Subject: Pool-cleaning robot for our own range

Hello,

We sell pool equipment to homeowners and want our own corded, tracked cleaning robot for pools up to 15 m long and 5 m deep. It must scrub and vacuum the floor, climb the walls and work along the waterline. We plan 30,000 a year.

Our customers are often older. The robot should weigh no more than 12 kg without its cable, and the owner must be able to empty the filter without tools and without turning the robot over. People pull it out still full of water, so whatever they lift it by has to take 220 N. It is put away on a locker shelf 600 mm long, 550 mm wide and 400 mm high.

For cleaning, we want at least 15 m³/h through the filter, room for 3 litres of debris and a scrubbed path of at least 270 mm. The water is chlorinated or salted, and the robot may lie in the sun all summer. Everything electrical has to meet IP68 at full depth.

The poolside supply exists already: 24 V DC, 180 W. So does the floating cable: 18 m long, two cores of 1.5 mm², 12 mm across its foam jacket and 7 mm without it. It ends in a keyed two-pole plug, 19.5 mm across, with an M16 ring nut. Owners will haul the robot to the side by this cable.

The works cost should stay under €230, without supply and cable. We are a plastics moulder with hand assembly benches. Our moulding machines take tools with up to four side slides, and we have no gluing or welding line; returned robots must come apart with a screwdriver.

Please send us a design we can cut tools for.

Regards,
Product management

# The design

Four load cases follow from the brief. The flooded robot hangs from its handle with 220 N. At 5 m the dry parts see 50 kPa from outside. A full filter lets the pump draw the hull inward; I take 8 kPa, still to be measured. On a wall, only the pump's jet holds the robot on, so its weight under water has to be a few newtons.

**Where the water goes**

The owner must empty the filter from above, which rules out a bag behind a door in the floor. One large cartridge in the middle would push the pump aside, and its jet would then press one end or one track harder than the other. So the pump stands in the centre and a cartridge stands before and behind it. Each lifts out through its own lid. Inside they hold about 40 x 275 x 165 mm each, some 3.5 litres together after the top bars' channels and the inlet flaps are taken off.

Water enters through two floor slots of 132 x 22 mm, diagonally opposite each other. They overlap by 22 mm at the middle and sweep 242 mm. At 15 m³/h the water passes them at 0.72 m/s (0.00417 m³/s over 0.0058 m²).

The impeller is 63 mm across with 52 mm pitch, at 2,800 rpm. Without slip it would move 25 m³/h (2.43 m/s through 0.0029 m²), so the target asks for 60 % of that. Against 5 kPa, 15 m³/h is 21 W of water power, and the motor gives 88 W at its shaft (0.3 N m).

The hull is a four-walled ABS chassis, closed by a bottom plate and a top frame. At 8 kPa an end wall of about 319 x 195 mm is pulled in with 500 N. Thickening it would cost mass, so after 0.4 mm it leans on a lip of the top frame and on three lugs of the bottom plate.

**Getting up the wall**

Jet thrust is ρQ²/A. Through the 66 mm outlet that is 5 N at 15 m³/h, and 8 N at 19 m³/h. I trim the weight in water to an estimated 4 N with bead-foam floats: one on each end wall, displacing 0.48 litre, and four small blocks inside the tracks. At 5 N of thrust the robot needs a friction of 0.8 on tile, at 8 N only 0.5. That is why each roller half carries a PVA foam ring beside its four rings of soft fins.

Trapped air would upset this balance. The brush trough has a 5 mm hole in the roof of each half, and the cable's sleeve has two flutes that vent the dome.

At the waterline the robot should tilt and work sideways. The handle does this: its raised ends are filled with foam, and its pivots sit 48 mm apart fore and aft, which skews it by 6.6 degrees. The pivots latch at 12 mm steps, so the skew can be changed.

**Two motors for everything that rolls**

Steering needs a motor for each track, so each roller is split in the middle. That leaves 32 mm unscrubbed between the halves. A third brush under the middle covers it, but for 8 mm between its own halves. A separate motor for this brush would need another shaft seal, and another 1.25 A would bring the rated load to 8.7 A against the supply's 7.5 A. Cost argues the same way. So the track turns a 28-tooth wheel, whose ring gear drives the brush at 132 rpm.

Each gearmotor gives 2.5 N m at 80 rpm, which is 0.22 m/s and 94 N at the 26.7 mm drive pulley. I allow 0.4 N m for half a brush, or 0.66 N m at the pulley. With the climb and the rollers' scrubbing I expect under 1 N m.

The track runs 42 mm outside the motor box's end wall. Carried by the gearmotor's shaft alone, its pull would bend that shaft and work the seal. So a ball bearing on a spigot of a clear polycarbonate plate carries the pulley's outer end. The shaft's 7 mm square, a loose coupling, is left with about a quarter of the pull (9.5 mm of 35.5 mm between the two supports).

The TPU track has no tensioner. It is moulded 1.35 % short and stretched on, for about 30 N. The price is that above roughly 1.6 N m (60 N of pull) the slack run goes loose, and a stalled track may jump teeth. This stays open: the controller has to cap the torque below that, and the tension left after the TPU's creep has to be measured.

**Keeping three motors dry**

One glass-filled polypropylene box holds both gearmotors, the pump motor and the board. The gearmotors lie along it, one from each end, and stop 5.3 mm short of the pump motor's body. At 5 m its 4 mm lid, spanning 84 mm, sees 17 MPa in the middle (0.75 x 0.05 x 84²/4²), against roughly 70 MPa that PP-GF30 bears briefly. The gasket's groove leaves only 2 mm at the lid's edge, which would see 44 MPa if clamped (0.5 x 0.05 x 84²/2²). Creep there has to be worked out, and the lid needs the pressure test. A gasket squeezed by a fifth seals the lid. The three double-lip shaft seals worry me more, since 0.5 bar is near the limit for such seals.

Lock nuts on the pump motor and the cable socket would need a spanner. So the pump motor hangs from the box's roof by four M4 screws with O-rings, like those of the gearmotors, and the socket's flange is held by two screws in blind holes.

The cable passes a rubber sleeve and a two-screw clamp on the box, which takes the hauling. Then it loops to a keyed socket. The top frame's cable hole is 20.7 mm at its narrowest, so the plug goes through. The sleeve's bore is only 12.2 mm, so the sleeve is slit along its length and closes round the cable.

**Materials and tools**

At 30,000 a year nearly everything is moulded. Skins in the sun are ASA; the hidden chassis and floor are cheaper ABS. The wheels and most pins and plain bearings are acetal, which runs in water without grease. Screws are A4 stainless. The chassis uses all four slides we are allowed: they form its outer walls and roller arms. With no gluing, the filter panels are moulded onto their mesh, brush strips slide in by a bead, and rings are stretched over keys. The brush core has one section throughout, so it is extruded and sawn.

**Building it and opening it**

Rollers go on the chassis first, then end floats, end panels, floor and middle brush. The motor unit is leak-tested on the bench and lowered in on four pegs. Wheels, tracks and hub plates follow, then the cable and top frame, cartridges and lids, side covers, and last the handle. To change a track, the side cover, the hub plate and the guide wheels come off first. The rear lid turns on two 2.9 mm screws, since grooved pins would need a punch. The rear cartridge comes out only with the handle folded forward.

**Against the brief**

- Mass: met, 10.6 kg.
- Shelf: met with the handle folded, at about 500 x 475 x 292 mm to the top of the cable sleeve. Upright it stands about 467 mm, so it has to fold.
- Lift of 220 N: to be tested. As a 420 mm beam, the grip's middle sees about 25 MPa, a little over half of what ASA bears; the arms need the test.
- Flow: to be tested. The cable alone drops 3.1 V at full load (0.42 Ω x 7.45 A), which slows the pump; the flow at the 20.9 V left has to be worked out first.
- Debris: met, about 3.5 litres. Emptying from above without tools: met.
- Scrubbed path: met, about 305 mm, less the 8 mm strip.
- Walls and waterline: to be tested; grip is the narrow point, and if it fails the floats have to grow. The rollers' rims also run at 0.31 m/s against the track's 0.22, which scrubs well but wears the foam, whose life is still open.
- IP68 at 5 m: to be tested, seals first; if they leak, pressure-rated ones must go in. The pressure test must also cover the pump motor's four screw holes.
- Supply: not shown. The rated load is 4.9 + 2 x 1.25 + 0.05 = 7.45 A of 7.5 A, which leaves only 0.05 A for the motors' spread. The controller has to hold load and peaks under that, which is to be tested.
- Cable and plug: met. The 19.5 mm plug passes the top frame's 20.7 mm, and the slit sleeve goes on after it. The slit sleeve's hold in the frame: to be tested. Hauling by the clamp: to be tested.
- Reach: open. From the near edge, a 15 m pool's far end is 15.8 m off at the bottom (√(15² + 5²)), which leaves 2.2 m of the 18 m cable if it runs straight. Please tell us the widest pool's width and where the supply stands.
- Chlorine, salt and sun: materials chosen for it except acetal, which chlorine attacks; its grade has to be proven or replaced. Ageing to be tested.
- No glue: met. Slides: four of four on the chassis; those of the other tools still have to be counted.
- Repair with a screwdriver alone: met, if the two grooved centre pins are changed with their supports. Screws also hold the pump motor, the cable socket and the rear lid.
- Cost: not costed; a priced parts list has to show under €230 before tools are cut. The track-driven brush, the missing tensioner, the ABS inside and the extruded core serve it.

design.py (build123d, millimetres) builds the pieces and their assembly, and ends with product, the parts list, where each made piece names the folder of its shop programs. Its other words: bodies: what moves as one, the first standing still; joins: how the copies of a body hold; joints: a tree, each at 0 in the pose drawn; after: joints that move first; holds_by: the pair that keeps a setting, or hand, or load; stops: copies that meet at the end of a range; couples: gears, screws, belts and cables; rolls: how it runs on the floor; cables: drawn only; order: each copy with the way it comes from, and how far; show: about six seconds of the product at work; comes_out: pulls right out; along: threaded on before the wire is fixed; limbs: a latch, tab or flap that bends as part of its piece; yearly: how many are made in a year; spec: the ratings, loads, sizes and flows of such a product; drives: what moves each axis. Part 1 of 4:

FILE: design.py
"""Corded, tracked pool-cleaning robot with a float handle, three brushes and two top-loading filter cartridges."""

import math
from functools import cache
from itertools import accumulate

from build123d import *

# x is travel, +x the front. "Right" is the -y side; what lies on it is turned or mirrored for the left.

DRAFT, WALL_DRAFT = 0.6, 0.52  # on ribs, bosses and bores; on long walls
SEAM = 0.5  # gap between two covers
ROOT = 0.8  # radius at the roots of ribs, bosses and teeth
PILOT = {2.9: 2.3, 3.5: 2.8, 4.2: 3.3}  # cored holes for thread-forming screws
CLEAR = {2.9: 3.3, 3.5: 3.9, 4.2: 4.6}
BOSS = {2.9: 6, 3.5: 7, 4.2: 8.4}

# Skin of the body: height, reach to the front, reach to the rear, half width, fullness (2 is an ellipse)
SKIN = [(18, 215, 215, 207, 16), (70, 213, 213, 206, 16), (86, 206, 206, 205, 14), (96, 197, 197, 204, 10), (108, 185, 185, 203, 6.5),
        (122, 176, 175, 203, 4.7), (141, 171, 168, 202, 3.9), (160, 168, 164, 201, 3.6), (180, 163, 160, 200, 3.5), (205, 150, 153, 197, 3.3),
        (225, 128, 141, 190, 3), (240, 101, 123, 177, 2.8), (251, 69, 94, 143, 2.6), (258, 32, 54, 80, 2.2), (260, 10, 22, 26, 2)]
SKIN_BOW = 0.02  # the ends fall back by this share toward the flanks
WALL = 2.8
LID_WALL = 2.6
DECK, LAND, LAND_W = 3.3, 2.7, 3  # the deck under the lids lies this far inside the skin; suction shuts each lid on a raised land round its well
RIM_GAP = 0.15  # between the chassis' top edge and the top frame
TRIM_LINE = [(-230, 192), (-170, 193), (-110, 197), (-52, 200), (0, 194), (52, 182), (103, 163), (149, 153), (175, 149), (230, 148)]  # lower edge of the top frame: x, z
# Edges of the lids on the left half, from the band to the hinge, with the numbers of their corners and the point that the edges lean to
FRONT_LID = dict(edge=[(47, 0, 256), (41, 26, 257), (22, 47, 258), (26, 92, 255), (32, 138, 250), (37, 172, 239), (47, 186, 224), (67, 187, 214), (92, 182, 206),
                       (118, 168, 197), (139, 147, 188), (153, 124, 177), (160, 116, 165), (163, 115, 148), (170, 0, 148)], corners=(2, 13), eye=(75, 0, 110))
REAR_LID = dict(edge=[(-49, 0, 258), (-47, 65, 257), (-42, 135, 251), (-39, 172, 241), (-48, 185, 229), (-72, 183, 221), (-101, 170, 216), (-123, 149, 214),
                      (-137, 115, 213), (-148, 65, 208), (-151, 0, 208)], corners=(), eye=(-85, 0, 120))
PANEL_SEAM = [(100, 70), (105, 91), (117, 127), (117, 215)]  # between an end panel and a side cover: y, z
ARCH = [(0, 92), (95, 91), (150, 88), (168, 86), (183, 84), (192, 79), (194, 70), (195, 0)]  # opening over a roller: y, z; its corner clears the stretched track's lugs; it falls 3 degrees along a fender, where the mould shuts
ARCH_X = 200
SKIRT_Z, SKIRT_END, SKIRT_R = 25, 216, 38
SKIRT_ARCH = [(-182, 24), (-130, 37), (-70, 41), (0, 37), (60, 31), (130, 24)]  # the skirt rises over the track: x, z
SWOOSH = [(-168, 46), (-172, 66), (-150, 87), (-108, 106), (-58, 117), (5, 113), (57, 98), (110, 79), (148, 56), (160, 33), (100, 31), (40, 42), (-25, 51), (-80, 53), (-130, 45)]  # raised flank: x, z
SWOOSH_Y = 210
FRONT_PANEL_TOP = 134
REAR_RIBS = [104, 114, 124, 134, 144, 154]
OUTLET_D, DISH_D = 66, 80
DISH_Z, GRILLE_Z, DUCT_TOP = 255, 252, 245
CABLE_HOLE, CABLE_HOLE_D, CABLE_D = (-10, 60), 21, 12
BEZEL_D, BEZEL_Z, COLLAR_Z = 27, 260, 252  # the cable hole's rim above the band, and its lower end
RELIEF_H, RELIEF_RIBS, RELIEF_BARB = 32, 4, 0.6
RELIEF_VENT = 5  # width of the two flutes that let the dome's air out
RELIEF_SLIT = 0.5  # the sleeve closes round a cable that already has its plug

# Lids
ROD_D = 4
FRONT_HINGE, FRONT_ROD = (163, 141), 235  # x, z; the rod's length, which the side covers shut in
FRONT_EARS, FRONT_KNUCKLES = (104.5, 95.5), (100, 91)  # y where each begins
REAR_HINGE, REAR_EAR, REAR_KNUCKLE = (-146, 214), 52, 47.4
REAR_SCREW, REAR_SEAT = 2.9, 56  # the rear lid turns on two screws: their size, and y under their heads
EAR_W, EAR_R, EAR_BORE, KNUCKLE_BORE = 4.2, 4.5, ROD_D + 0.2, ROD_D + 0.25
HINGE_ROOM = 15  # before and behind the rear hinge
LID_OPEN = 90
LID_STOPS = ((31, 37.5, 44), 12, 18.5)  # ribs that end the rear lid's swing: y, reach forward and down from the hinge
HOLD_DOWN_Y = 131  # ribs under the lids that keep the buoyant cartridges on their chimneys
SCOOPS = [((50, 191, 210), 11), ((-52, 188, 218), 8)]  # floor and radius of the finger recesses at the corners of the front and rear lid
SLOT_X, SLOT_L, SLOT_W, LIP_Y = 55.5, 23, 7, 172  # slots in the deck for the catches; a lip hangs from the outer side of each
CATCH_W, CATCH_T, CATCH_GAP, BARB, BARB_RAMP = 15, 1.8, 0.8, 0.8, 40  # a pull of about 20 N opens a lid
CATCHES = [(44, 211, FRONT_HINGE), (-56, 218, REAR_HINGE)]  # x and z of a barb, and its lid's hinge
WELL_X, WELL_Y = (53.5, 113), 151  # openings for the cartridges

# Handle, about its pivot axis: side profile as x, z and front outlines as y, z
HANDLE_FRONT = [(13, 0), (11, 70), (9, 138), (6, 196), (1, 228), (-12, 250), (-38, 264), (-68, 271), (-90, 274)]
HANDLE_REAR = [(-15, 0), (-26, 35), (-33, 100), (-40, 162), (-53, 201), (-70, 228), (-87, 248), (-102, 265)]
HANDLE_ARCH = [(0, 209), (70, 205), (130, 196), (174, 183), (196, 168), (205.5, 140), (207.6, 105), (208.4, 70), (209.2, 20), (210, -30)]
HANDLE_TOP = 270.3  # a flat on each float, where the gate is trimmed
HANDLE_LEAN = 50  # the float's tip faces this far behind upright
HANDLE_RIM = [(231, -40), (231, 60), (231, 135), (227, 180), (213, 209), (181, 220), (140, 224), (90, 227), (40, 230)]  # y, and distance along the lean
HANDLE_CROWN = [(-110, 0), (-77, 0), (-44, 1), (-11, 5), (22, 13)]  # x, and how far the outer side falls in there
HANDLE_WALL, HANDLE_WALL_RIM, HANDLE_COVER_WALL = 3.6, 2, 2.5
NOTCH_Y, NOTCH_FLARE = 64, (0.2, 0.25)  # half width at the grip; it widens to the rear and upward
GRIP_TOP, GRIP_REAR, GRIP_GROOVES = 228, -23, (-5.8, -11.8, -17.8)
HANDLE_SCREW, HANDLE_PEG = (-15, 148), (-8, 48)  # what holds a cover in its arm
HANDLE_BACK, HANDLE_FOLD = -100.7, 107.35  # it swings freely onto a front fender, and back onto a rear one
COVER_TUCK = 225.7  # along the lean: a cover's tip is thinned to here and slides under a lip
COVER_FOOT = -11  # a flat on a cover's lower end leaves room for what is left of its gate
EYE_Y, EYE_TOP, EYE_LAND, EYE_FLARE = 209.5, 213.8, 1.5, 8  # a short land and a flare let an eye stand askew on its pin
PIVOT_D, PIVOT_HEAD, PIVOT_CONE = 16, 19.5, 7
FLOAT_END, FLOAT_PLAY = 198, 0.1
# The pivot guides slope down to the front. Each pivot slides in its guide while a finger presses its latch, and locks at any pitch; this sets the handle's skew.
GUIDE_Z, GUIDE_SLOPE, GUIDE_L, GUIDE_H = 195, 9, 102, 30
GUIDE_BACK, GUIDE_FLOOR, GUIDE_RIM = 186, 189, 200
GUIDE_PITCH, GUIDE_SLOT = 12, 8.4
GUIDE_SCREWS = [(-38, -21), (38, -21)]
PIVOT_AT = (-3 * GUIDE_PITCH, GUIDE_PITCH)  # right, left
SKEW = math.degrees(math.asin((PIVOT_AT[1] - PIVOT_AT[0]) / (2 * EYE_Y + EYE_LAND)))
SHOE_D, SHOE_BOSS, SHOE_TOP, PIN_FLOOR = 24.4, 21, 192, 194.5
SLIDER, SLIDER_PLAY, NUT_END = (-9, 5), 0.2, 173.5  # ends of the nut's slider along the slot
LATCH_AT, LATCH_ROW, LATCH_HOLE, LATCH_BITE = 2 * GUIDE_PITCH, 8.3, 4, 1.8
LATCH_ARM, BUTTON_TOP = (8, 2), 195  # width and thickness; a push of 14 N frees the pegs

# Track drive. Round pieces stand along z, which is their distance from the robot's middle plane.
PITCH, TRACK_TEETH, TRACK_LUGS = 10.5, 95, 48
TRACK_IN, TRACK_OUT, TRACK_WEB, TOOTH_H, LUG_H = 165, 189, 4, 3.3, 6.5
LUG_BEVEL = 2  # on both ends of a lug, so that it passes the fenders' corners
END_TEETH, DRIVE_TEETH, WHEEL_TEETH = 20, 16, 28
END_R, DRIVE_R, WHEEL_R = (n * PITCH / (2 * math.pi) for n in (END_TEETH, DRIVE_TEETH, WHEEL_TEETH))
TREAD = TRACK_WEB / 2 + LUG_H
TRACK_STRETCH = 1.7, 1.5, 1.2  # the track is moulded this far into the end pulleys, drive pulley and guide wheels: 1.35 % short, 30 N of tension
ROLLER_X, ROLLER_Z, ROLLER_D = 172, 47, 94
DRIVE_Z, WHEEL_Z = 130, WHEEL_R + TREAD
IDLER_X, IDLER_Z, IDLER_D = 61, 110.5, 54  # each guide wheel presses the track's teeth into the brush wheel
IDLER_BEARING, IDLER_BEARING_Y = (25, 47, 12), 172  # 6005: bore, outside, width
DRIVE_BEARING, DRIVE_BEARING_Y = (15, 32, 9), 182  # 6002
HUB_PLATE_Y, HUB_PLATE_T = 192.5, 2.5
HUB_SLOT = 0.6  # one of a hub plate's two pilots, and its screw hole, are slots that take up this much each way between the posts
WHEEL_POST_D, WHEEL_POST_END, WASHER = 11.4, 191.5, (5.3, 15, 1.2)
MODULE, RING_TEETH, PINION_TEETH, GEAR_Y, GEAR_W, PINION_W = 1.5, 49, 17, 164, 8, 7
BRUSH_Z = WHEEL_Z - MODULE * (RING_TEETH - PINION_TEETH) / 2
END_FLOAT, END_FLOAT_Z, END_FLOAT_PEG_Y = (196, 84, 30), 143, 60  # trims the weight in water to about 4 N, against 8 N of jet thrust
BLOCK_X, BLOCK_Z, BLOCK_SIZE, BLOCK_T, PEG_D = 71, 44, 40, 28, 9

# Rollers and middle brush
TUBE_D, TUBE_IN, TUBE_OUT, TUBE_MOUTH = 56, 5, 161, 51.6
ROW_Y, ROW_W, FINS, FIN_T = 15.5, 27.5, 14, 1.6
FIN_ROWS, FOAM_ROW = (0, 1, 2, 4), 3
KEY_W, KEY_H = 5, 1.5
TUBE_FLOOD, PULLEY_FLOOD = (6, 12, 18), (5, 11, 17)  # holes at both ends that flood and drain a tube: number, diameter, distance from the axis
FLANGE_SEAT, FLANGE_BARB = TRACK_OUT + 1, (3, 1.8, 0.5)  # two barbs snap a flange into windows of its pulley's rim: width, length, height
AXLE_D, CENTRE_PIN_D, CENTRE_PIN_L = 10, 8, 40
ARM_IN, ARM_OUT, ARM_BOSS = 193, 196.5, 200
SUPPORT_SCREWS = (-21, 21)  # above and below the roller's axis
CORE_D, CORE_IN, CORE_OUT, CORE_HEX = 28, 3, 134, 12
STRIPS, BEAD_D, BEAD_R, STRIP_T = 6, 3.6, 10.6, 1.6
STRIP_BEND, STRIP_RIBS, STRIP_EDGE = 1.5, 10, 2.6  # the blades reach this far past the floor, which bends them
JOURNAL_D, JOURNAL_BORE, BRUSH_ROD_D, BRUSH_ROD_L = 14, 14.46, 6, 260
CAP_IN, CAP_R, CAP_EAR, CAP_SCREW = 135, 19, 2.8, (28, 143)

# Chassis and bottom plate
PLATE_Z, PLATE_T = 16, 3
END_X, SIDE_Y, CHASSIS_WALL = 118, 163, 3.7
LUG_Z, LUG_T = 56, 3
PLATE_SCREW = (64, 151)
CHASSIS_GATE, GATE_ROOM = (END_X - 1.7, 20), (6, 0.7)  # on the chassis' foot; width and depth of the plate's recess for what is left of it, either way round
FRAME_SCREW, FRAME_LUG_Z, WELL_FLOOR = (78, 167), 214, 2.5
BAND_SCREW, BAND_POST_Z = (32, 55), 234  # two more screws hold the frame's middle on the duct
SKIRT_SCREW, SKIRT_LUG_Z = (103, 197), 47  # driven upward between track and skirt
COVER_TONGUES, TONGUE_T, TONGUE_LAP = ((75, 173, 193.1), (-66, 200, 189.9)), 1.5, 3.5  # x, z at the seam, y of the face behind the top frame's rim
FOOT_X, FOOT_T = 127, 3  # the end panels and centre supports stand on bosses of the end walls
PANEL_SCREWS, PANEL_FOOT, CHEEK_T = [(120, 110), (126, 150)], (133, 158), 2.4  # y, z of the screws and of a foot's far corner, behind the side covers
CHEEK_EDGE = [(FOOT_X, 102), (180, 97), (ARCH_X, 91)]  # a cheek's lower edge passes 3 mm over the climbing ring: x, z
STOP_PLAY, STOP_LEAD = 0.4, 1.2  # suction draws each end wall onto a lip of the top frame and three lugs of the bottom plate: their play and lead-in
RIM_LIP_L, RIM_LIP_Z = 250, (209, 218)  # length of a lip, and its lower edge at the front and the rear
FOOT_LUG, FOOT_LUG_PITCH = (2.4, 24, 5), 80  # thickness, length and height of a lug
WALL_RIBS, RIB_FOOT, RIB_TOP = [(14, 11), (30, 11), (54, 17)], 4.4, 210  # inside the side walls, under the handle's mounts: x and depth
BACKING_Y, BACKING_TOP = 30, 188  # ribs on the end walls and the motor box that a bowing filter panel leans on
TROUGH_X, TROUGH_Y, TROUGH_TOP = 38, 150, 65.5
TROUGH_VENT_D = 5  # a hole in the roof of each half of the trough lets its air out
INLET_X, INLET_Y, INLET_L, INLET_W, INLET_TOP, INLET_BEVEL = 83, 55, 132, 22, 36, 3
DRAIN_X, DRAIN_Y, DRAIN_D, DRAIN_SEAT = 81, -83, 68, 0.8

# Filter cartridges, about their own middle
CART_X, CART_Y, CART_TOP, CART_WALL = 20, 141, 208, 3.2
CART_FLOOR_X = 27
CART_GRIP, CART_GRIP_SECTION = (88, 21), (14, 8)  # the opening for four fingers, and the arch round it
PANEL_T, PANEL_BORDER, PANEL_RIB, MESH_T, MESH_R, MESH_LAP = 3, 12, 5, 0.5, 3, 5
PANEL_FIN, PANEL_LIP = (2.2, 5.4), (2, 5)  # thickness and height of the stiffening fins, and of the lips that enter the frame
PANEL_OUT = CART_X + PANEL_T + PANEL_FIN[1]
PANEL_PEG_Y, PANEL_TABS, PANEL_TAB_W, STRAP_T, STRAP_PULL = 88, (-100, 0, 100), 16, 2.5, 0.5
FLAP_T, FLAP_ROOT, FLAP_STUDS = 1.5, -16, (-55, 0, 55)

# Motor unit
BOX_X, BOX_Y, BOX_Z, BOX_TOP, BOX_WALL = 42, 136, 76, 166, 3.5
BOX_LID_T, FLANGE_W, FLANGE_T = 4, 11, 3.5
BOX_MOUNT, BOX_PEG_Y, BOX_PEG_D = (42, 151), 144, 4
BOX_SCREWS = [(s * (BOX_X + 5), y) for s in (-1, 1) for y in (-120, -60, 0, 60, 120)] + [(x, s * (BOX_Y + 5)) for s in (-1, 1) for x in (-22, 22)]
GASKET_W, GASKET_H, GROOVE_W, GROOVE_H = 2.4, 2.5, 3.6, 2
MOTOR_SEAT, MOTOR_FLANGE, MOTOR_HOLES, BOX_END = 130.8, 56, 46, 134.5
SHAFT_D, SHAFT_FLAT, SHAFT_END, FLAT_L = 10, 8, 158, 14  # the pump's shaft has two flats
SQUARE, SQUARE_PLAY, HUB_D, HUB_FLOAT = 7, 0.15, 17, 0.8  # a gearmotor's square shaft end is a loose coupling in its pulley's hub
MOTOR_PILOT = 18  # a gearmotor's pilot, in a register that is cored with its seal's seat
SEAL_D, SEAL_W, O_RING_SEAT = 22, 7, 0.75  # rotary lip seal 10 x 22 x 7; recess for an O-ring 4 x 1
PUMP_D, PUMP_L, HOLDER_TURN = 63, 76, 55
NOSE_D, NOSE_FLAT, NOSE_H, SHIELD_T = 32, 14.8, 13, 4  # the pump motor's nose carries its seal, and its heat into the water
NOSE_RING, PUMP_HOLES = (36, 2), 36
ROOF = BOX_TOP - BOX_WALL
IMPELLER_Z, IMPELLER_D, IMPELLER_PITCH, BLADES, BLADE_SWEEP, BLADE_T = 190, 63, 52, 3, 100, 2.4
DUCT_Z, DUCT_WALL, DUCT_SCREW = 184, 2.4, (25, 43)
SOCKET_AT, SOCKET_SPAN, SOCKET_TURN = (0, -76), 29, 60  # its two screws stand askew, clear of the wires and of a gearmotor's way in
CLAMP_AT, CLAMP_Z, CLAMP_SPAN, CLAMP_T, CLAMP_BITE = (CABLE_HOLE[0], 110), 178, 26, 3.2, 1.2
LEAD_D, PLUG_D, PLUG_TOP = 7, 19.5, 32  # the cable without its foam jacket, and its plug, which passes the top frame's hole
BOARD_AT, BOARD_Z, BOARD_SIZE, BOARD_T, BOARD_HOLES = (0, 82), 82, (68, 92), 1.6, (60, 84)
BOARD_R, BOARD_HOLE_D = 3, 3.2
BOARD_PLUGS = {"J1": (24, -33), "J2": (24, -19), "J3": (-27, -22), "J4": (-27, 22)}  # supply, pump, right drive, left drive
SACHET = (34, 60, 12)
WIRE_D, DRIVE_LEAD_D = 2.4, 4.5
POWER_PLUG, PUMP_PLUG, DRIVE_PLUG = (7.9, 9.5, 16.5), (10.2, 5.2, 20), (22.4, 5.8, 9.8)  # JST VH, XT30 and JST XH: length, width, mated height

GEAR_RATIO, DRIVE_RPM, PUMP_RPM = 50, 80, 2800


# ---------------------------------------------------------------- drawing aids

def tan(degrees):
    return math.tan(math.radians(degrees))


def polar(r, degrees):
    return r * math.cos(math.radians(degrees)), r * math.sin(math.radians(degrees))


def quad(x, y):
    """Four places, mirrored about both axes."""
    return [(sx * x, sy * y) for sx in (1, -1) for sy in (1, -1)]


def flank(y):
    """A plane y out from the middle on the right side, facing outward; it is drawn on in x and z."""
    return Plane.XZ.offset(y)


def end_wall(end, x):
    """A plane x out from the middle at the front (1) or the rear (-1), facing outward."""
    return Plane((end * x, 0, 0), x_dir=(0, end, 0), z_dir=(end, 0, 0))


def level(z):
    return Plane.XY.offset(z)


def both_sides(points):
    """An outline across the robot, from its half that starts on the middle line."""
    return [(-y, z) for y, z in points[:0:-1]] + list(points)


def shifted(points, by, closed=False):
    """A run of points moved sideways, to its left."""
    line, n = [Vector(*p) for p in points], len(points)
    ways = [(line[(k + 1) % n] - line[k - 1] if closed else line[min(k + 1, n - 1)] - line[max(k - 1, 0)]) for k in range(n)]
    return [(p.X - by * w.normalized().Y, p.Y + by * w.normalized().X) for p, w in zip(line, ways)]


def closed_curve(points, *corners):
    """A spline through the points, closed by straight lines over the corners."""
    back = [points[-1], *corners, points[0]]
    return Wire([Edge.make_spline([Vector(*p) for p in points]), *(Edge.make_line(a, b) for a, b in zip(back, back[1:]))])


def ruled(*sections):
    """A solid from wire to wire."""
    return Solid.make_loft(sections, ruled=True)


class Boss(BasePartObject):
    """A round post of diameter d at its foot, which narrows by its draft; a negative height points down."""

    def __init__(self, d, height, draft=DRAFT, mode=Mode.ADD):
        way = Plane.XY if height > 0 else Plane((0, 0, 0), (1, 0, 0), (0, 0, -1))
        tip = d / 2 - abs(height) * tan(draft)
        super().__init__(Solid.make_cone(d / 2, tip, abs(height), way) if draft else Solid.make_cylinder(d / 2, abs(height), way), mode=mode)


class Bore(Boss):
    """A cored hole."""

    def __init__(self, d, depth, draft=0):
        super().__init__(d, depth, draft, Mode.SUBTRACT)


class Block(BasePartObject):
    """A drafted block, rib or pocket on a foot of length x width with corners of radius r."""

    def __init__(self, length, width, height, r=0, draft=DRAFT, mode=Mode.ADD):
        foot = Face.make_rect(length, width)
        foot = foot.fillet_2d(r, foot.vertices()) if r else foot
        block = Solid.extrude_taper(foot, (0, 0, abs(height)), draft) if draft else Solid.extrude(foot, (0, 0, abs(height)))
        super().__init__(block if height > 0 else block.mirror(Plane.XY), mode=mode)


class Turned(BasePartObject):
    """A round body from its section, as radius and height."""

    def __init__(self, *section, mode=Mode.ADD):
        super().__init__(Solid.revolve(Face(Wire.make_polygon([(r, 0, z) for r, z in section])), 360, Axis.Z), mode=mode)


def inside_edges(part):
    """The edges at which two faces of a solid meet in a sharp inside corner."""
    sides = {}
    for face in part.faces():
        for edge in face.edges():
            sides.setdefault(edge, []).append((face.normal_at(edge @ 0.5), edge % 0.5))
    return ShapeList(edge for edge, ((normal, way), *other) in sides.items() if other and normal.cross(way).dot(other[0][0]) > 0.5)


def slab(x=(-300, 300), y=(-300, 300), z=(-50, 550)):
    return Solid.make_box(x[1] - x[0], y[1] - y[0], z[1] - z[0], Plane((x[0], y[0], z[0])))


# ---------------------------------------------------------------- the skin and its seams

def skin_row(share):
    """The row of SKIN at a share of the way up, on curves that never overshoot."""
    steps = [math.hypot(b[0] - a[0], max(abs(v - u) for u, v in zip(a[1:4], b[1:4]))) for a, b in zip(SKIN, SKIN[1:])]
    rates = [[(v - u) / h for u, v in zip(a, b)] for a, b, h in zip(SKIN, SKIN[1:], steps)]
    slopes = [rates[0], *([2 * p * q / (p + q) if p * q > 0 else 0 for p, q in zip(a, b)] for a, b in zip(rates, rates[1:])), rates[-1]]
    s, k = share * sum(steps), 0
    while k < len(steps) - 1 and s > steps[k]:
        s, k = s - steps[k], k + 1
    t, h = s / steps[k], steps[k]
    return [(1 + 2 * t) * (1 - t) ** 2 * a + t * (1 - t) ** 2 * h * p + t * t * (3 - 2 * t) * b + t * t * (t - 1) * h * q for a, b, p, q in zip(SKIN[k], SKIN[k + 1], slopes[k], slopes[k + 1])]


def skin_point(row, turn):
    z, front, rear, half, n = row
    u, v = math.cos(turn), math.sin(turn)
    k = (abs(u) ** n + abs(v) ** n) ** (-1 / n)
    return Vector((front - rear) / 2 + (front + rear) / 2 * k * u * (1 - SKIN_BOW * (k * v) ** 2), half * k * v, z)


@cache
def skin_net(rings=26, spokes=48):
    """Points and outward normals of the skin, ring by ring; the points crowd at the corners."""
    turns = [math.pi + t + 0.16 * math.sin(4 * t) for t in (2 * math.pi * j / spokes for j in range(spokes))]
    net = []
    for i in range(rings):
        under, row, over = (skin_row(i / (rings - 1) + d) for d in (-0.01, 0, 0.01))
        net.append([(skin_point(row, t), (skin_point(row, t + 0.01) - skin_point(row, t - 0.01)).cross(skin_point(over, t) - skin_point(under, t)).normalized()) for t in turns])
    return net


@cache
def skin(inset=0.0):
    """The body as one solid, or what lies this far inside its surface."""
    rings = [[p - n * inset for p, n in ring] for ring in skin_net()]
    for k, z in ((0, SKIN[0][0] - inset), (-1, SKIN[-1][0] - inset)):
        rings[k] = [Vector(p.X, p.Y, z) for p in rings[k]]
    return Solid.make_loft([Wire([Edge.make_spline(ring, periodic=True, parameters=list(range(len(ring) + 1)))]) for ring in rings])


def hollow(outer, inner, z=SKIRT_Z - 4):
    """The wall between a body and a smaller one within it, open below a height."""
    outside, inside = ((body - slab(z=(0, z))).faces().sort_by(Axis.Z) for body in (outer, inner))
    return Solid(Shell([*outside[1:], *inside[1:], Face(outside[0].outer_wire(), [inside[0].outer_wire()])]))


def lid_patch(edge, corners, eye, grow=0.0):
    """The cone that cuts a lid from the skin; grow moves its edge outward."""
    eye = Vector(*eye)
    loop = [Vector(*p) for p in edge] + [Vector(x, -y, z) for x, y, z in edge[-2:0:-1]]
    middle = sum(loop, Vector()) / len(loop)
    way = 1 if (loop[1] - loop[0]).cross(loop[0] - eye).dot(loop[0] - middle) > 0 else -1
    points = []
    for before, p, after in zip(loop[-1:] + loop, loop, loop[1:] + loop):
        a, b = (step.cross(p - eye).normalized() * way for step in (p - before, after - p))
        points.append(eye + (p + (a + b) * (grow / (1 + a.dot(b))) - eye) * 1.15)
    marks = sorted([*corners, *(len(loop) - k for k in corners)])
    runs = [(points * 2)[a:b + 1] for a, b in zip(marks, marks[1:] + [k + len(loop) for k in marks[:1]])]
    rim = Wire([Edge.make_spline(run) for run in runs] if runs else [Edge.make_spline(points, periodic=True)])
    return ruled(Vertex(eye), rim, Vertex(eye + (middle - eye).normalized() * 900))


def below_trim(grow=0.0):
    """All under the top frame's lower edge, which rises 1.5 degrees toward the flanks."""
    rise = lambda y: (abs(y) - SWOOSH_Y) * tan(1.5) + grow
    return ruled(*(flank(y) * closed_curve([(x, z + rise(y)) for x, z in TRIM_LINE], (TRIM_LINE[-1][0], 0), (TRIM_LINE[0][0], 0)) for y in (-240, 0, 240)))


def between_covers(grow=0.0):
    """The strip of the skin that the end panels take; it widens inward."""
    def outline(x):
        side = [(y + grow + (ARCH_X - abs(x)) * tan(DRAFT), z) for y, z in PANEL_SEAM]
        return Plane.YZ.offset(x) * Wire.make_polygon(side + [(-y, z) for y, z in side[::-1]])
    return ruled(outline(-240), outline(0), outline(240))


def skirt_arch():
    """What the right cover leaves open over the track; its roof rises inward."""
    def outline(y):
        return flank(y) * closed_curve([(x, z + (SWOOSH_Y - y) * tan(1)) for x, z in SKIRT_ARCH], (SKIRT_ARCH[-1][0], 0), (SKIRT_ARCH[0][0], 0))
    return ruled(outline(TRACK_OUT), outline(SWOOSH_Y + 10))


def roller_arch(end):
    """The opening over the front (1) or rear (-1) roller; its roof rises inward."""
    def outline(x):
        rise, half = (ARCH_X - x) * tan(8), ARCH
        points = [(y, z + rise * (z > 0)) for y, z in half]
        left = [*Wire.make_polygon(points[:3], close=False).edges(), Edge.make_spline([Vector(*p) for p in points[2:-1]], [Vector(1, -0.1), Vector(0.03, -1)]), Edge.make_line(points[-2], points[-1])]
        return Plane.YZ.offset(end * x) * Wire([*left, *(e.mirror(Plane.YZ) for e in left), Edge.make_line(points[-1], (-points[-1][0], 0))])
    return ruled(outline(END_X), outline(240))


def swoosh(inset=0.0):
    """The raised flank of the right side cover, with its bevel."""
    def outline(y, grow):
        return flank(y) * Wire([Edge.make_spline([Vector(*p) for p in shifted(SWOOSH, grow, closed=True)], periodic=True, parameters=list(range(len(SWOOSH) + 1)))])
    return ruled(outline(SWOOSH_Y - 16 - inset, 16 - inset / 2), outline(SWOOSH_Y - inset, -inset / 2))


GUIDE = Location((0, 0, GUIDE_Z), (0, GUIDE_SLOPE, 0))  # the plane of both slots


def guide_window(grow, open_below=False):
    """The opening that the right side cover leaves for a pivot guide; that of the top frame flares downward."""
    def outline(y, more):
        centre, r, last = (GUIDE_L - GUIDE_H) / 2, GUIDE_H / 2 + more, GUIDE_SLOPE + 2 if open_below else -90
        top, middle, end = (Vector(centre, 0) + Vector(*polar(r, turn)) for turn in (90, (90 + last) / 2, last))
        foot = end + Vector(*polar(25, last - 90)) if open_below else end
        half = [Edge.make_three_point_arc(top, middle, end), *([Edge.make_line(end, foot)] if open_below else [])]
        return flank(y) * Wire([*half, *(e.mirror(Plane.YZ) for e in half), *(Edge.make_line(p, (-p.X, p.Y)) for p in (top, foot))])
    return ruled(outline(GUIDE_BACK - 6, grow + 0.3), outline(GUIDE_RIM + 6, grow - 0.1)).moved(GUIDE)


def rod_way(hinge, d):
    return Solid.make_cylinder(d / 2, 500, Plane((hinge[0], -250, hinge[1]), z_dir=(0, 1, 0)))


# ---------------------------------------------------------------- covers

@cache
def cover_body(inset=0.0):
    return skin(inset) + swoosh(inset)


def screw_tubes(plane, places, size, more=0.0):
    """Bosses that run from a plane to the inside of a cover."""
    with BuildPart() as tubes:
        with Locations(plane), Locations(*places):
            Boss(BOSS[size] + more, 50, -DRAFT)
    return tubes.part


SKIRT_SCREWS = [(s * SKIRT_SCREW[0], -SKIRT_SCREW[1]) for s in (1, -1)]


def cover_lugs():
    """Two lugs inside the right cover's skirt, for its screws"""
    with BuildPart() as lugs:
        with Locations(flank(SKIRT_SCREW[1] - 5.5)), Locations(*((x, SKIRT_LUG_Z - LUG_T / 2) for x, _ in SKIRT_SCREWS)):
            Block(13, LUG_T - 0.1, 20, draft=-WALL_DRAFT)
    return lugs.part


def cover_fins(tongues=False):
    """Two fins on which the right cover's top edge stands on the chassis; each runs on upward as a tongue behind the top frame's rim"""
    with BuildPart() as fins:
        for x, z, face in COVER_TONGUES:
            with Locations(flank(SIDE_Y + 0.2)), Locations((x, z)):
                Block(TONGUE_T, 2 * TONGUE_LAP + 1, (face if tongues else SWOOSH_Y) - SIDE_Y - 0.2, draft=-WALL_DRAFT)
    return fins.part


def skirt_pins():
    """The screw holes in the right cover's lugs."""
    return [Solid.make_cylinder(CLEAR[4.2] / 2, SKIRT_LUG_Z + 1, Plane((x, y, 0))) for x, y in SKIRT_SCREWS]


def cover_blank():
    """The right cover with its edges and its inside, before the skin shapes its outside."""
    with BuildPart() as blank:
        with BuildSketch(flank(PANEL_SEAM[0][0] - 5)) as skirt:
            with Locations((0, SKIRT_Z + 2)):
                Rectangle(2 * SKIRT_END - 4, 200, align=(Align.CENTER, Align.MIN))
            fillet(skirt.vertices().group_by(Axis.Y)[0], SKIRT_R - 4)
        extrude(amount=125, taper=-1)
        add(below_trim(-SEAM), mode=Mode.INTERSECT)
        for opening in (between_covers(SEAM), guide_window(SEAM), roller_arch(1), roller_arch(-1), skirt_arch()):
            add(opening, mode=Mode.SUBTRACT)
        add(cover_body(WALL) - [cover_lugs(), cover_fins()], mode=Mode.SUBTRACT)
        add(cover_fins(tongues=True))
        add(skirt_pins(), mode=Mode.SUBTRACT)
    return blank.part


@cache
def make_right_cover():
    """Black flank with both fenders. It is lifted until its tongues lie behind the top frame, and screwed from below."""
    with BuildPart() as cover:
        add(cover_blank())
        add(cover_body(), mode=Mode.INTERSECT)
    return cover.part


def make_left_cover():
    return mirror(make_right_cover(), Plane.XZ)


def hinge_ears(hinge, stems, narrows):
    """Lugs round a hinge's axis, from each y outward, on stems drawn about the hinge; they narrow by their draft along a direction."""
    with BuildPart() as ears:
        for y, stem in stems.items():
            with BuildPart():
                with BuildSketch(flank(y - 1)):
                    with Locations(hinge):
                        Circle(EAR_R)
                        Polygon(*stem, align=None)
                extrude(amount=EAR_W + 2)
                with Locations(Plane((hinge[0], -y - EAR_W / 2, hinge[1]), x_dir=(0, 1, 0), z_dir=narrows).offset(-35)):
                    Block(EAR_W + 0.6, 70, 60, mode=Mode.INTERSECT)
        mirror(about=Plane.XZ)
    return ears.part


PANEL_HOLES = [(s * y, z) for y, z in PANEL_SCREWS for s in (1, -1)]


def cheek_profile(end, y=PANEL_FOOT[0]):
    """The side profile of an end panel's cheeks, drawn out to y on both sides; its top leans 3 degrees or more"""
    z = PANEL_FOOT[1]
    top = [(ARCH_X, FRONT_PANEL_TOP - 2), (FOOT_X + 23, FRONT_PANEL_TOP + 1)] if end > 0 else [(ARCH_X, z + 4)]
    with BuildPart() as profile:
        with BuildSketch(Plane.XZ):
            Polygon(*((end * u, v) for u, v in (*CHEEK_EDGE, *top, (FOOT_X + FOOT_T, z), (FOOT_X, z))), align=None)
        extrude(amount=y, both=True)
    return profile.part


def panel_feet(end):
    """Two cheeks that run from an end panel's side edges back to the chassis, and the feet that they stand on"""
    return cheek_profile(end) - between_covers(-CHEEK_T)


def panel_room(end):
    """Where an end panel may lie: between the side covers, and behind them as far as its feet reach."""
    return between_covers() + slab(x=sorted((0, end * (FOOT_X + FOOT_T))), y=(-PANEL_FOOT[0], PANEL_FOOT[0]), z=(PANEL_SEAM[0][1], PANEL_FOOT[1]))


def panel_blank(end):
    """An end panel with its inside and its upper and lower edges, before the skin and the seams shape the rest."""
    with BuildPart() as blank:
        add(slab(x=sorted((end * (FOOT_X + FOOT_T + 1), end * 230)), y=(-PANEL_FOOT[0], PANEL_FOOT[0])))
        add(slab(z=(0, FRONT_PANEL_TOP)) if end > 0 else below_trim(-SEAM), mode=Mode.INTERSECT)
        add(skin(WALL), mode=Mode.SUBTRACT)
        add(panel_feet(end))
        add(roller_arch(end), mode=Mode.SUBTRACT)
        with Locations(end_wall(end, FOOT_X)), Locations(*PANEL_HOLES):
            Bore(CLEAR[4.2], FOOT_T)
    return blank.part


def front_ears():
    stems = {y: [(-3, -2), (-2.8, -5), (1 + bow, -12), (5.6 + bow, -12), (4.2 + bow, -7.2), (4.2, -1)] for y, bow in zip(FRONT_EARS, (0, 1.1))}
    return hinge_ears(FRONT_HINGE, stems, (-1, 0, 0))


@cache
def make_front_panel():
    """Black apron over the front roller; its ears carry the front lid's hinge rod."""
    with BuildPart() as panel:
        add(panel_blank(1))
        add(panel_room(1), mode=Mode.INTERSECT)
        add(skin(), mode=Mode.INTERSECT)
        add(front_ears())
        add(rod_way(FRONT_HINGE, EAR_BORE), mode=Mode.SUBTRACT)
    return panel.part


def rear_ribs():
    with BuildPart() as ribs:
        with Locations(*(Plane((-END_X - 30, 0, z), x_dir=(0, 1, 0), z_dir=(-1, 0, 0)) for z in REAR_RIBS)):
            Block(2 * PANEL_SEAM[0][0] - 2, 3.4, 50, r=1.2)
        add(skin(-1.4), mode=Mode.INTERSECT)
    return ribs.part


@cache
def make_rear_panel():
    """Blue, ribbed apron over the rear roller."""
    with BuildPart() as panel:
        add(skin())
        add(rear_ribs())
        add(panel_blank(-1) & panel_room(-1), mode=Mode.INTERSECT)
    return panel.part


@cache
def frame_body(inset=0.0):
    """The dome with a recess for each lid, or what lies this far inside it."""
    def recess(lid, scoop):
        floor, r = scoop
        finger = Solid.make_cone(r + inset, r + inset + 8, 36, Plane(floor, x_dir=(0, -1, 0), z_dir=(0, 0, 1)).offset(-inset))
        return lid_patch(**lid, grow=SEAM + inset) + [finger, finger.mirror(Plane.XZ)] - skin(DECK + inset)
    return skin(inset) - [recess(*both) for both in zip((FRONT_LID, REAR_LID), SCOOPS)]


def cartridge_wells(grow=0.0):
    with BuildPart() as wells:
        with Locations(*((s * sum(WELL_X) / 2, 0, 190) for s in (1, -1))):
            Block(WELL_X[1] - WELL_X[0] + 1 + 2 * grow, 2 * WELL_Y + 1 + 2 * grow, 75, r=6 + grow)
    return wells.part


@cache
def frame_outside():
    """The dome with the lands that the lids shut on, the rear hinge's ears and the cable hole's rim."""
    with BuildPart() as outside:
        add(frame_body())
        add(skin(LAND) & cartridge_wells(LAND_W))
        add(rear_ears())
        with Locations((*CABLE_HOLE, COLLAR_Z)):
            Boss(BEZEL_D + 1, BEZEL_Z - COLLAR_Z, 3.5)
    return outside.part


def along_swing(catch):
    """The way a catch sets off as its lid opens. Its tab lies along it."""
    x, z, hinge = catch
    return Vector((z - hinge[1]) / (hinge[0] - x), 0, 1).normalized()


def catch_strip(catch, start, end, y):
    """A strip that leans like a catch's tab, between two distances from its middle toward the hinge, and between two y."""
    x, z, _ = catch
    foot = Wire.make_polygon([(x + math.copysign(1, x) * along, across, z) for along, across in ((start, y[0]), (end, y[0]), (end, y[1]), (start, y[1]))])
    return Solid.extrude(Face(foot).moved(Pos(-10 * along_swing(catch))), 60 * along_swing(catch))


BAND_POSTS = [(BAND_SCREW[0], s * BAND_SCREW[1]) for s in (1, -1)]
SCREW_WELLS = [Pos(x, y, FRAME_LUG_Z) for x, y in quad(*FRAME_SCREW)] + [Pos(x, y, BAND_POST_Z) for x, y in BAND_POSTS]


def frame_openings():
    """What is sunk into the top frame from above: outlet dish, cable hole, screw wells, and the room that the rear hinge swings in."""
    with BuildPart() as openings:
        Turned((0, GRILLE_Z), (OUTLET_D / 2, GRILLE_Z), (OUTLET_D / 2 + 0.1, DISH_Z), (DISH_D / 2 - 1.5, DISH_Z + 0.8), (DISH_D / 2 + 2, DISH_Z + 8), (0, DISH_Z + 8))
        with Locations((*CABLE_HOLE, COLLAR_Z)):
            Boss(CABLE_HOLE_D - 0.3, 12, -1)
        with Locations(*SCREW_WELLS), Locations(level(WELL_FLOOR)):
            Boss(9.4, 30, -1)
        with Locations((REAR_HINGE[0], 0, REAR_HINGE[1] - EAR_R - 0.5)):
            Block(2 * HINGE_ROOM, 2 * REAR_EAR - 0.5, 30, draft=-DRAFT)
    return openings.part


def frame_cores():
    """What is cut from the top frame from below"""
    with BuildPart() as cored:
        add(below_trim())
        add([guide_window(SEAM, open_below=True), guide_window(SEAM, open_below=True).mirror(Plane.XZ)])
        # seat of the grille and the duct, holes for the screws
        Turned((0, DUCT_TOP - 4), (OUTLET_D / 2 + 3.4, DUCT_TOP - 4), (OUTLET_D / 2 + 3.2, GRILLE_Z + 0.1), (0, GRILLE_Z + 0.1))
        with Locations(*SCREW_WELLS), Locations(level(-1)):
            Boss(CLEAR[4.2], 4, 0)
        # cartridge wells, catch slots, and the room that the front hinge swings in
        add(cartridge_wells())
        for x, z, _ in CATCHES:
            with Locations(*((math.copysign(SLOT_X, x), s * (LIP_Y - SLOT_W / 2), z) for s in (1, -1))):
                Block(SLOT_L, SLOT_W, 32)
        with Locations((170, 0, 140)):
            Block(72, 2 * FRONT_EARS[0] + 6, 90, r=8)
    return cored.part


def stop_x(z):
    """Where a lip or lug stands behind an end wall of the chassis, at a height."""
    return END_X - CHASSIS_WALL + abs(z - LUG_Z) * tan(WALL_DRAFT) - STOP_PLAY


def end_edges(part, x):
    """The long edges that run across a part within a millimetre of x, at both of its ends."""
    return part.edges().filter_by(lambda edge: abs(abs((edge @ 0.5).X) - x) < 1 and abs((edge @ 1 - edge @ 0).Y) > RIM_LIP_L / 3)


def rim_lips():
    """A lip along the outer side of each cartridge well; an end wall's top edge leans and seals on it"""
    with BuildPart() as lips:
        with Locations(*((end * (stop_x(z) - 2), 0, z) for end, z in zip((1, -1), RIM_LIP_Z))):
            Block(4, RIM_LIP_L, 30, draft=-DRAFT)
        chamfer(lips.edges().filter_by(Axis.Y).filter_by(lambda edge: abs(edge.center().X) > WELL_X[1] and edge.center().Z < max(RIM_LIP_Z) + 1), STOP_LEAD)
    return lips.part


def frame_room():
    """The inside of the top frame, with the collars round its openings and the lips that the catches and the chassis' end walls bear on"""
    with BuildPart() as room:
        add(frame_body(WALL))
        with BuildPart(mode=Mode.SUBTRACT):
            Turned((0, DUCT_TOP - 3), (OUTLET_D / 2 + 5.6, DUCT_TOP - 3), (OUTLET_D / 2 + 5.8, DISH_Z - 2.5), (DISH_D / 2 + 3.3, DISH_Z + 2), (DISH_D / 2 + 3.4, DISH_Z + 6), (0, DISH_Z + 6))  # flares to back the dish
            with Locations((*CABLE_HOLE, COLLAR_Z)):
                Boss(CABLE_HOLE_D + 4, 12, -1)
            with Locations(*SCREW_WELLS), Locations(Rot(0, 0, 90)):
                Boss(14, 30, -1)
            for x, z, _ in CATCHES:
                with Locations(*(((x + math.copysign(SLOT_X, x)) / 2, s * (LIP_Y + 1.05), z + BARB * tan(BARB_RAMP) + 0.2) for s in (1, -1))):
                    Block(SLOT_L + 6, 2.3, 26, draft=-DRAFT)
            with Locations((-END_X - 3.5, 0, REAR_HINGE[1] + 12)):  # backs the edge that the rear lid's stops bear on
                Block(2, 130, 14, draft=-DRAFT)
            add(rim_lips())
        fillet(end_edges(room.part, stop_x(max(RIM_LIP_Z))).filter_by(lambda edge: edge.bounding_box().size.Z > STOP_LEAD), ROOT)  # the lips' roots
    return room.part


def hinge_screw_room():
    """Seats on the rear hinge's ears for its screws' heads, and the way in for them; open upward"""
    with BuildPart() as room:
        with Locations(flank(REAR_SEAT)), Locations((REAR_HINGE[0], REAR_HINGE[1] + 10)):
            Block(6.1, 26.1, 16, r=3, draft=0)
        mirror(about=Plane.XZ)
    return room.part


def rear_ears():
    return hinge_ears(REAR_HINGE, {REAR_EAR: [(-4.4, 0), (-4.6, -14), (8, -14), (8, 5), (7, 6.5), (2, 4)]}, (0, 0, 1))


@cache
def make_top_frame():
    """Blue band and trim. Under the lids it sinks to a deck with the cartridge wells, catch slots and screw wells."""
    with BuildPart() as frame:
        add(hollow(frame_outside(), frame_room(), TRIM_LINE[-1][1] - 20))
        add(frame_cores() + frame_openings() + rod_way(REAR_HINGE, PILOT[REAR_SCREW]) + hinge_screw_room(), mode=Mode.SUBTRACT)
    return frame.part


def make_strain_relief():
    """Ribbed rubber sleeve, slit to close round the cable, that snaps into the cable hole and eases the cable's bend; two flutes through its barb, shank and flange vent the dome"""
    bore, shank, grip = CABLE_D / 2 + 0.1, CABLE_HOLE_D / 2 - 0.45, BEZEL_Z - COLLAR_Z + 0.1
    barb, pitch = CABLE_HOLE_D / 2 - 0.15 + RELIEF_BARB, RELIEF_H / (RELIEF_RIBS + 1)
    taper = lambda z: CABLE_HOLE_D / 2 + 0.5 - z * tan(4)
    with BuildPart() as relief:
        Turned((bore, -grip - 4), (bore + 2.5, -grip - 4), (barb, -grip - 0.6), (barb, -grip), (shank, -grip), (shank, 0), (taper(0) + 1, 0), (taper(0) + 1, 1.5), (taper(2), 2),
               (taper(RELIEF_H - 1), RELIEF_H - 1), (taper(RELIEF_H) - 1, RELIEF_H), (bore, RELIEF_H))
        for z in (pitch * (k + 1) for k in range(RELIEF_RIBS)):
            Turned((bore + 1.5, z - 0.8), (BEZEL_D / 2, z - 1.4), (BEZEL_D / 2, z + 1.4), (bore + 1.5, z + 0.8), mode=Mode.SUBTRACT)
        with Locations(level(-grip - 4)), PolarLocations(bore + 1.6 + RELIEF_VENT / 2, 2, 90):
            Block(RELIEF_VENT, RELIEF_VENT, grip + 4 + pitch, draft=0, mode=Mode.SUBTRACT)
        with Locations((BEZEL_D / 2, 0, -grip - 4)):
            Block(BEZEL_D, RELIEF_SLIT, RELIEF_H + grip + 4, draft=0, mode=Mode.SUBTRACT)
    return relief.part


def lid_catches(catch):
    """Two springy tabs under a lid; each barb has a lead-in below and a ramp above, so that a finger's pull frees it."""
    x, z, _ = catch
    face, tip = LIP_Y - CATCH_GAP, LIP_Y + BARB
    with BuildPart() as tabs:
        with BuildSketch(Plane.YZ.offset(x)):
            Polygon((face + 0.1, z + 28), (face - CATCH_T - 0.05, z + 28), (face - CATCH_T + 0.3, z - 4), (face - 0.5, z - 4), (tip, z - 0.6), (tip, z), (face, z + (tip - face) * tan(BARB_RAMP)), align=None)
        extrude(amount=30, both=True)
        add(catch_strip(catch, -CATCH_W / 2, CATCH_W / 2, (0, 200)), mode=Mode.INTERSECT)
        mirror(about=Plane.XZ)
    return tabs.part


def hold_downs(end):
    """Two ribs under a lid, just clear of the ends of a cartridge's top bar."""
    with BuildPart() as ribs:
        with Locations(*((end * INLET_X, s * HOLD_DOWN_Y, CART_TOP + 0.5) for s in (1, -1))):
            Block(20, 1.4, 45, draft=-DRAFT)
    return ribs.part


def front_lid_blank():
    """The front lid with its edges and its inside, before the skin shapes its outside."""
    ribs = [lid_catches(CATCHES[0]), hold_downs(1)]
    with BuildPart() as blank:
        add(lid_patch(**FRONT_LID))
        add(ribs)
        add(skin(LID_WALL) - ribs, mode=Mode.SUBTRACT)
    return blank.part


def front_knuckles():
    stems = {y: [(-4.4, 0), (4.4, 0), (4.2, 8.5), knee, (-3.5, top), (-4.8, top)] for y, knee, top in zip(FRONT_KNUCKLES, ((0, 12), (1.1, 11.1)), (29.5, 34))}
    return hinge_ears(FRONT_HINGE, stems, (0, 0, -1))


@cache
def make_front_lid():
    with BuildPart() as lid:
        add(front_lid_blank())
        add(skin(), mode=Mode.INTERSECT)
        add(front_knuckles())
        add(rod_way(FRONT_HINGE, KNUCKLE_BORE), mode=Mode.SUBTRACT)
    return lid.part


def rear_lid_blank():
    """The rear lid with its edges and its inside, before the skin shapes its outside."""
    (x, z), (rows, reach, deep) = REAR_HINGE, LID_STOPS
    with BuildPart(mode=Mode.PRIVATE) as stops:
        with Locations(*((x + reach - 4, s * y, z - deep) for s in (1, -1) for y in rows)):
            Block(8, 2, 40, draft=-DRAFT)
    ribs = [lid_catches(CATCHES[1]), hold_downs(-1), stops.part]
    with BuildPart() as blank:
        add(lid_patch(**REAR_LID))
        add(slab(z=(0, z + 3)), mode=Mode.SUBTRACT)
        with Locations(*((x, s * (REAR_EAR + EAR_W / 2), z) for s in (1, -1))):
            Block(30, EAR_W + 1.2, 9, draft=1, mode=Mode.SUBTRACT)
        add(ribs)
        add(skin(LID_WALL) - ribs, mode=Mode.SUBTRACT)
    return blank.part


def rear_knuckles():
    return hinge_ears(REAR_HINGE, {REAR_KNUCKLE: [(-3, 2), (4.4, 0), (4.6, 8), (3, 8)]}, (0, 0, -1))


@cache
def make_rear_lid():
    with BuildPart() as lid:
        add(rear_lid_blank())
        add(skin(), mode=Mode.INTERSECT)
        add(rear_knuckles())
        add(rod_way(REAR_HINGE, REAR_SCREW + 0.25), mode=Mode.SUBTRACT)
    return lid.part


def plain_rod(d, length):
    """Stainless bar with a lead-in at each end."""
    with BuildPart() as rod:
        Cylinder(d / 2, length)
        chamfer(rod.edges().filter_by(GeomType.CIRCLE), 0.5)
    return rod.part


def make_front_rod():
    return plain_rod(ROD_D, FRONT_ROD)


# ---------------------------------------------------------------- handle

def handle_side(inset):
    """The handle's side profile, which runs on past the float's tip."""
    front, rear = shifted(HANDLE_FRONT, inset), shifted(HANDLE_REAR, -inset)
    tip = (-1, inset - 14)
    return Wire([Edge.make_spline([Vector(*p) for p in front], parameters=list(accumulate([0, 70, 70, 60, 36, 26, 30, 31, 22]))), Edge.make_line(front[-1], rear[-1]),
                 Edge.make_spline([Vector(*p) for p in rear], parameters=list(accumulate([0, 36, 65, 65, 42, 36, 26, 23]))), Edge.make_three_point_arc(rear[0], tip, front[0])])

@cache
def handle_rim(inset=0.0):
    """The handle's outer sides and tips, crowned toward the front."""
    back, up = polar(1, 90 - HANDLE_LEAN)

    def outline(x, fall):
        side = [(y * (1 - fall / HANDLE_RIM[0][0]), (along + x * back) / up) for y, along in shifted(HANDLE_RIM, inset)]
        steps = list(accumulate([0, *(math.dist(a, b) for a, b in zip(HANDLE_RIM, HANDLE_RIM[1:]))]))
        left, right = (Edge.make_spline([Vector(s * y, z) for y, z in side], parameters=steps) for s in (1, -1))
        return Plane.YZ.offset(x) * Wire([left, Edge.make_line(left @ 1, right @ 1), right, Edge.make_line(right @ 0, left @ 0)])
    return Solid.make_loft([outline(x, fall) for x, fall in HANDLE_CROWN])


@cache
def handle_window(grow=0.0):
    """The opening between the arms."""
    return Solid.extrude(Face(Plane.YZ.offset(-130) * closed_curve(shifted(both_sides(HANDLE_ARCH), grow))), (190, 0, 0))


def handle_notch(grow=0.0):
    """The gap between the two floats."""
    def outline(x):
        half = lambda z: NOTCH_Y + grow * 1.05 + NOTCH_FLARE[0] * -x + NOTCH_FLARE[1] * (z - GRIP_TOP)
        return Plane.YZ.offset(x) * Wire.make_polygon([(half(185), 185), (half(300), 300), (-half(300), 300), (-half(185), 185)])
    return ruled(outline(-120), outline(30))


def handle_pocket(gap=0.0):
    """The room for the right float and its cover; it widens outward."""
    return ruled(flank(NOTCH_Y - 10) * handle_side(HANDLE_WALL + gap), flank(235) * handle_side(HANDLE_WALL_RIM + gap))


def handle_room(gap=0.0):
    back, up = polar(1, 90 - HANDLE_LEAN)
    lip = handle_notch(7 + gap) & Plane((0, 0, 0), x_dir=(0, 1, 0), z_dir=(-back, 0, up)) * slab(z=(COVER_TUCK - gap, 300))
    room = (handle_pocket(gap) - [handle_window(3 + gap), handle_notch(3 + gap) + lip]).solid()
    floor = room.faces().sort_by_distance((HANDLE_SCREW[0], -FLOAT_END, HANDLE_SCREW[1]))[0]
    return room.fillet(1.5, floor.edges())


def arm_seat(z):
    """The flat under a screw's head in an arm's inner face; it runs out just below the head."""
    edge = Edge.make_spline([Vector(*p) for p in both_sides(HANDLE_ARCH)])
    return round(max(v.X for v in edge.find_intersection_points(Axis((0, z - 4, 0), (1, 0, 0)))), 1)


def handle_eye():
    """The boss round the right pivot, and the socket that the cover's peg is pressed into."""
    with BuildPart() as eye:
        with Locations(flank(EYE_Y + 1)):
            Boss(PIVOT_D + 10, EYE_TOP - EYE_Y - 1)
            with Locations(HANDLE_PEG):
                Boss(BOSS[3.5] + 4.2, 10)
        add(screw_tubes(flank(200), [HANDLE_PEG], 3.5, -0.06), mode=Mode.SUBTRACT)
    return eye.part


def handle_gap():
    """The notch between the floats, down to the ribbed grip."""
    with BuildPart() as grip:
        with BuildSketch(Plane.YZ.offset(GRIP_REAR - 2)):
            with Locations((0, GRIP_TOP - 55)):
                Rectangle(200, 75, align=(Align.CENTER, Align.MIN))
            with Locations((0, GRIP_TOP)):
                RectangleRounded(2 * NOTCH_Y + 16, 60, 22, align=(Align.CENTER, Align.MIN), mode=Mode.SUBTRACT)
        extrude(amount=40)
        with Locations((GRIP_REAR - 20, 0, 170)):
            Block(39, 220, 100, draft=-DRAFT, mode=Mode.SUBTRACT)
        with BuildPart(mode=Mode.SUBTRACT):
            with Locations(*((x, 0, 195) for x in GRIP_GROOVES)):
                Block(2.6, 220, 70, draft=-DRAFT)
            add(handle_window(3), mode=Mode.SUBTRACT)
    return handle_notch() - grip.part


def grip_hollow():
    """The grip's front rib is cored from below"""
    return ruled(Pos(0.5, 0, 195) * Wire.make_rect(5.6, 2 * NOTCH_Y - 7.6), Pos(-1.3, 0, GRIP_TOP - 2.4) * Wire.make_rect(1.2, 2 * NOTCH_Y - 8.3))


def handle_seats():
    """The flats under the screws' heads."""
    with BuildPart() as seats:
        with Locations(flank(arm_seat(HANDLE_SCREW[1]))), Locations(HANDLE_SCREW), Locations((0, -5)):
            Block(7.6, 17.6, -4, r=3.7, draft=0)
        mirror(about=Plane.XZ)
    return seats.part


def handle_holes():
    """Pivot bore and screw hole of the right arm."""
    with BuildPart() as holes:
        with Locations(flank(EYE_Y - 3)):
            Boss(PIVOT_D + 0.4, 3 + EYE_LAND, -DRAFT)
        with Locations(flank(EYE_Y + EYE_LAND)):
            Boss(PIVOT_D + 0.4 + 2 * (3 + EYE_LAND) * tan(DRAFT), EYE_TOP - EYE_Y - EYE_LAND, -EYE_FLARE)
        with Locations(flank(arm_seat(HANDLE_SCREW[1]))), Locations(HANDLE_SCREW):
            Boss(CLEAR[3.5], 5, 0)
    return holes.part


def across(outline):
    """A side profile, drawn out over the whole width."""
    return Solid.extrude(Face(flank(-260) * outline), (0, -520, 0))


@cache
def make_handle():
    """Black frame: two hollow floats, a ribbed grip and two channel arms, open outward for the blue covers."""
    room = handle_room() - handle_eye() + handle_holes()
    with BuildPart() as handle:
        add(across(handle_side(0)) & slab(z=(-50, HANDLE_TOP)))
        add(handle_rim(), mode=Mode.INTERSECT)
        for opening in (handle_window() + handle_seats(), handle_gap(), grip_hollow(), [room, room.mirror(Plane.XZ)]):
            add(opening, mode=Mode.SUBTRACT)
    return handle.part


def handle_cover_blank():
    """The right handle cover with its edges and its inside, before the rim shapes its outside."""
    with BuildPart() as blank:
        add(handle_room(0.25) & slab(z=(COVER_FOOT, 300)))
        add(handle_rim(HANDLE_COVER_WALL), mode=Mode.SUBTRACT)
        with BuildPart():
            add(screw_tubes(flank(200), [HANDLE_SCREW, HANDLE_PEG], 3.5))
            with Locations(flank(200)), Locations(HANDLE_SCREW, HANDLE_PEG):
                Bore(PILOT[3.5], 50, WALL_DRAFT)
            add(handle_window(3.02), mode=Mode.SUBTRACT)
    return blank.part


@cache
def make_right_handle_cover():
    """Blue strip that closes an arm and runs over its float."""
    with BuildPart() as cover:
        add(handle_cover_blank())
        add(handle_rim(), mode=Mode.INTERSECT)
    return cover.part


def make_left_handle_cover():
    return mirror(make_right_handle_cover(), Plane.XZ)


def float_outside():
    return handle_rim(HANDLE_COVER_WALL + FLOAT_PLAY) - slab(y=(-300, -FLOAT_END))


@cache
def make_right_float():
    """Closed-cell foam that fills a raised end of the handle"""
    with BuildPart() as foam:
        add(handle_room(FLOAT_PLAY))
        add(float_outside(), mode=Mode.INTERSECT)
    return foam.part


def make_left_float():
    return mirror(make_right_float(), Plane.XZ)


@cache
def make_pivot_guide():
    """Grey cup in the flank, with the slot in which a pivot slides and two rows of latch holes."""
    with BuildPart() as guide:
        with Locations(level(GUIDE_BACK)):
            Block(GUIDE_L, GUIDE_H, GUIDE_RIM - GUIDE_BACK, r=GUIDE_H / 2 - 0.5)
            with Locations(*GUIDE_SCREWS):
                with Locations((0, 3)):
                    Block(13, 17, GUIDE_FLOOR - GUIDE_BACK, r=5, draft=0)
                Bore(CLEAR[4.2], 4)
        with Locations(level(GUIDE_RIM)):
            Block(GUIDE_L - 4.6, GUIDE_H - 4.6, GUIDE_FLOOR - GUIDE_RIM, r=GUIDE_H / 2 - 2.8, mode=Mode.SUBTRACT)
        with BuildSketch(level(GUIDE_BACK)):
            RectangleRounded(2 * (-PIVOT_AT[0] - SLIDER[0] + 0.3), GUIDE_SLOT, 1.5)
            with GridLocations(GUIDE_PITCH, 2 * LATCH_ROW, 7, 2):
                Circle(LATCH_HOLE / 2)
        extrude(amount=GUIDE_FLOOR - GUIDE_BACK, mode=Mode.SUBTRACT)
    return guide.part


def beside_eye(y, r, side):
    """The cone of a shoulder (-1) or head (1) that clears a face of the eye, y from the handle's middle, at any skew."""
    return r, y * math.cos(math.radians(SKEW)) + side * (0.25 + r * tan(PIVOT_CONE))


@cache
def make_pivot_shoe():
    """Slides in a guide's cup and takes the pin; its shoulder props the arm, which a lift draws inward"""
    r, socket, rim = SHOE_BOSS / 2, PIVOT_D / 2, SHOE_TOP - 0.4
    with BuildPart() as shoe:
        Turned((0, GUIDE_FLOOR), (SHOE_D / 2, GUIDE_FLOOR), (SHOE_D / 2, rim), (r + 0.1, rim), beside_eye(EYE_Y, r - 0.1, -1), beside_eye(EYE_Y, socket + 0.4, -1),
               (socket + 0.08, beside_eye(EYE_Y, socket, -1)[1] - 0.5), (socket - 0.06, SHOE_TOP), (0, SHOE_TOP))
        with Locations(level(GUIDE_FLOOR)):
            Block(2 * SLIDER[1] - 0.06, GUIDE_SLOT - 0.3, SHOE_TOP - GUIDE_FLOOR, r=1.5, draft=0, mode=Mode.SUBTRACT)
    return shoe.part


@cache
def make_pivot_pin():
    """The journal that an arm turns on; it stands in the shoe, and its screw draws shoe and nut together"""
    r, neck, rim = PIVOT_D / 2, beside_eye(EYE_TOP, PIVOT_D / 2 + 0.1, 1), beside_eye(EYE_TOP, PIVOT_HEAD / 2, 1)
    top = rim[1] + 2.4
    with BuildPart() as pin:
        Turned((0, SHOE_TOP), (r - 0.6, SHOE_TOP), (r - 0.11, SHOE_TOP + 0.6), neck, rim, (rim[0], rim[1] + 1.6), (r - 2, top), (0, top))
        with Locations(level(top)):
            Bore(10.6, PIN_FLOOR - top, DRAFT)
        with Locations(level(SHOE_TOP)):
            Bore(CLEAR[4.2], PIN_FLOOR - SHOE_TOP)
    return pin.part
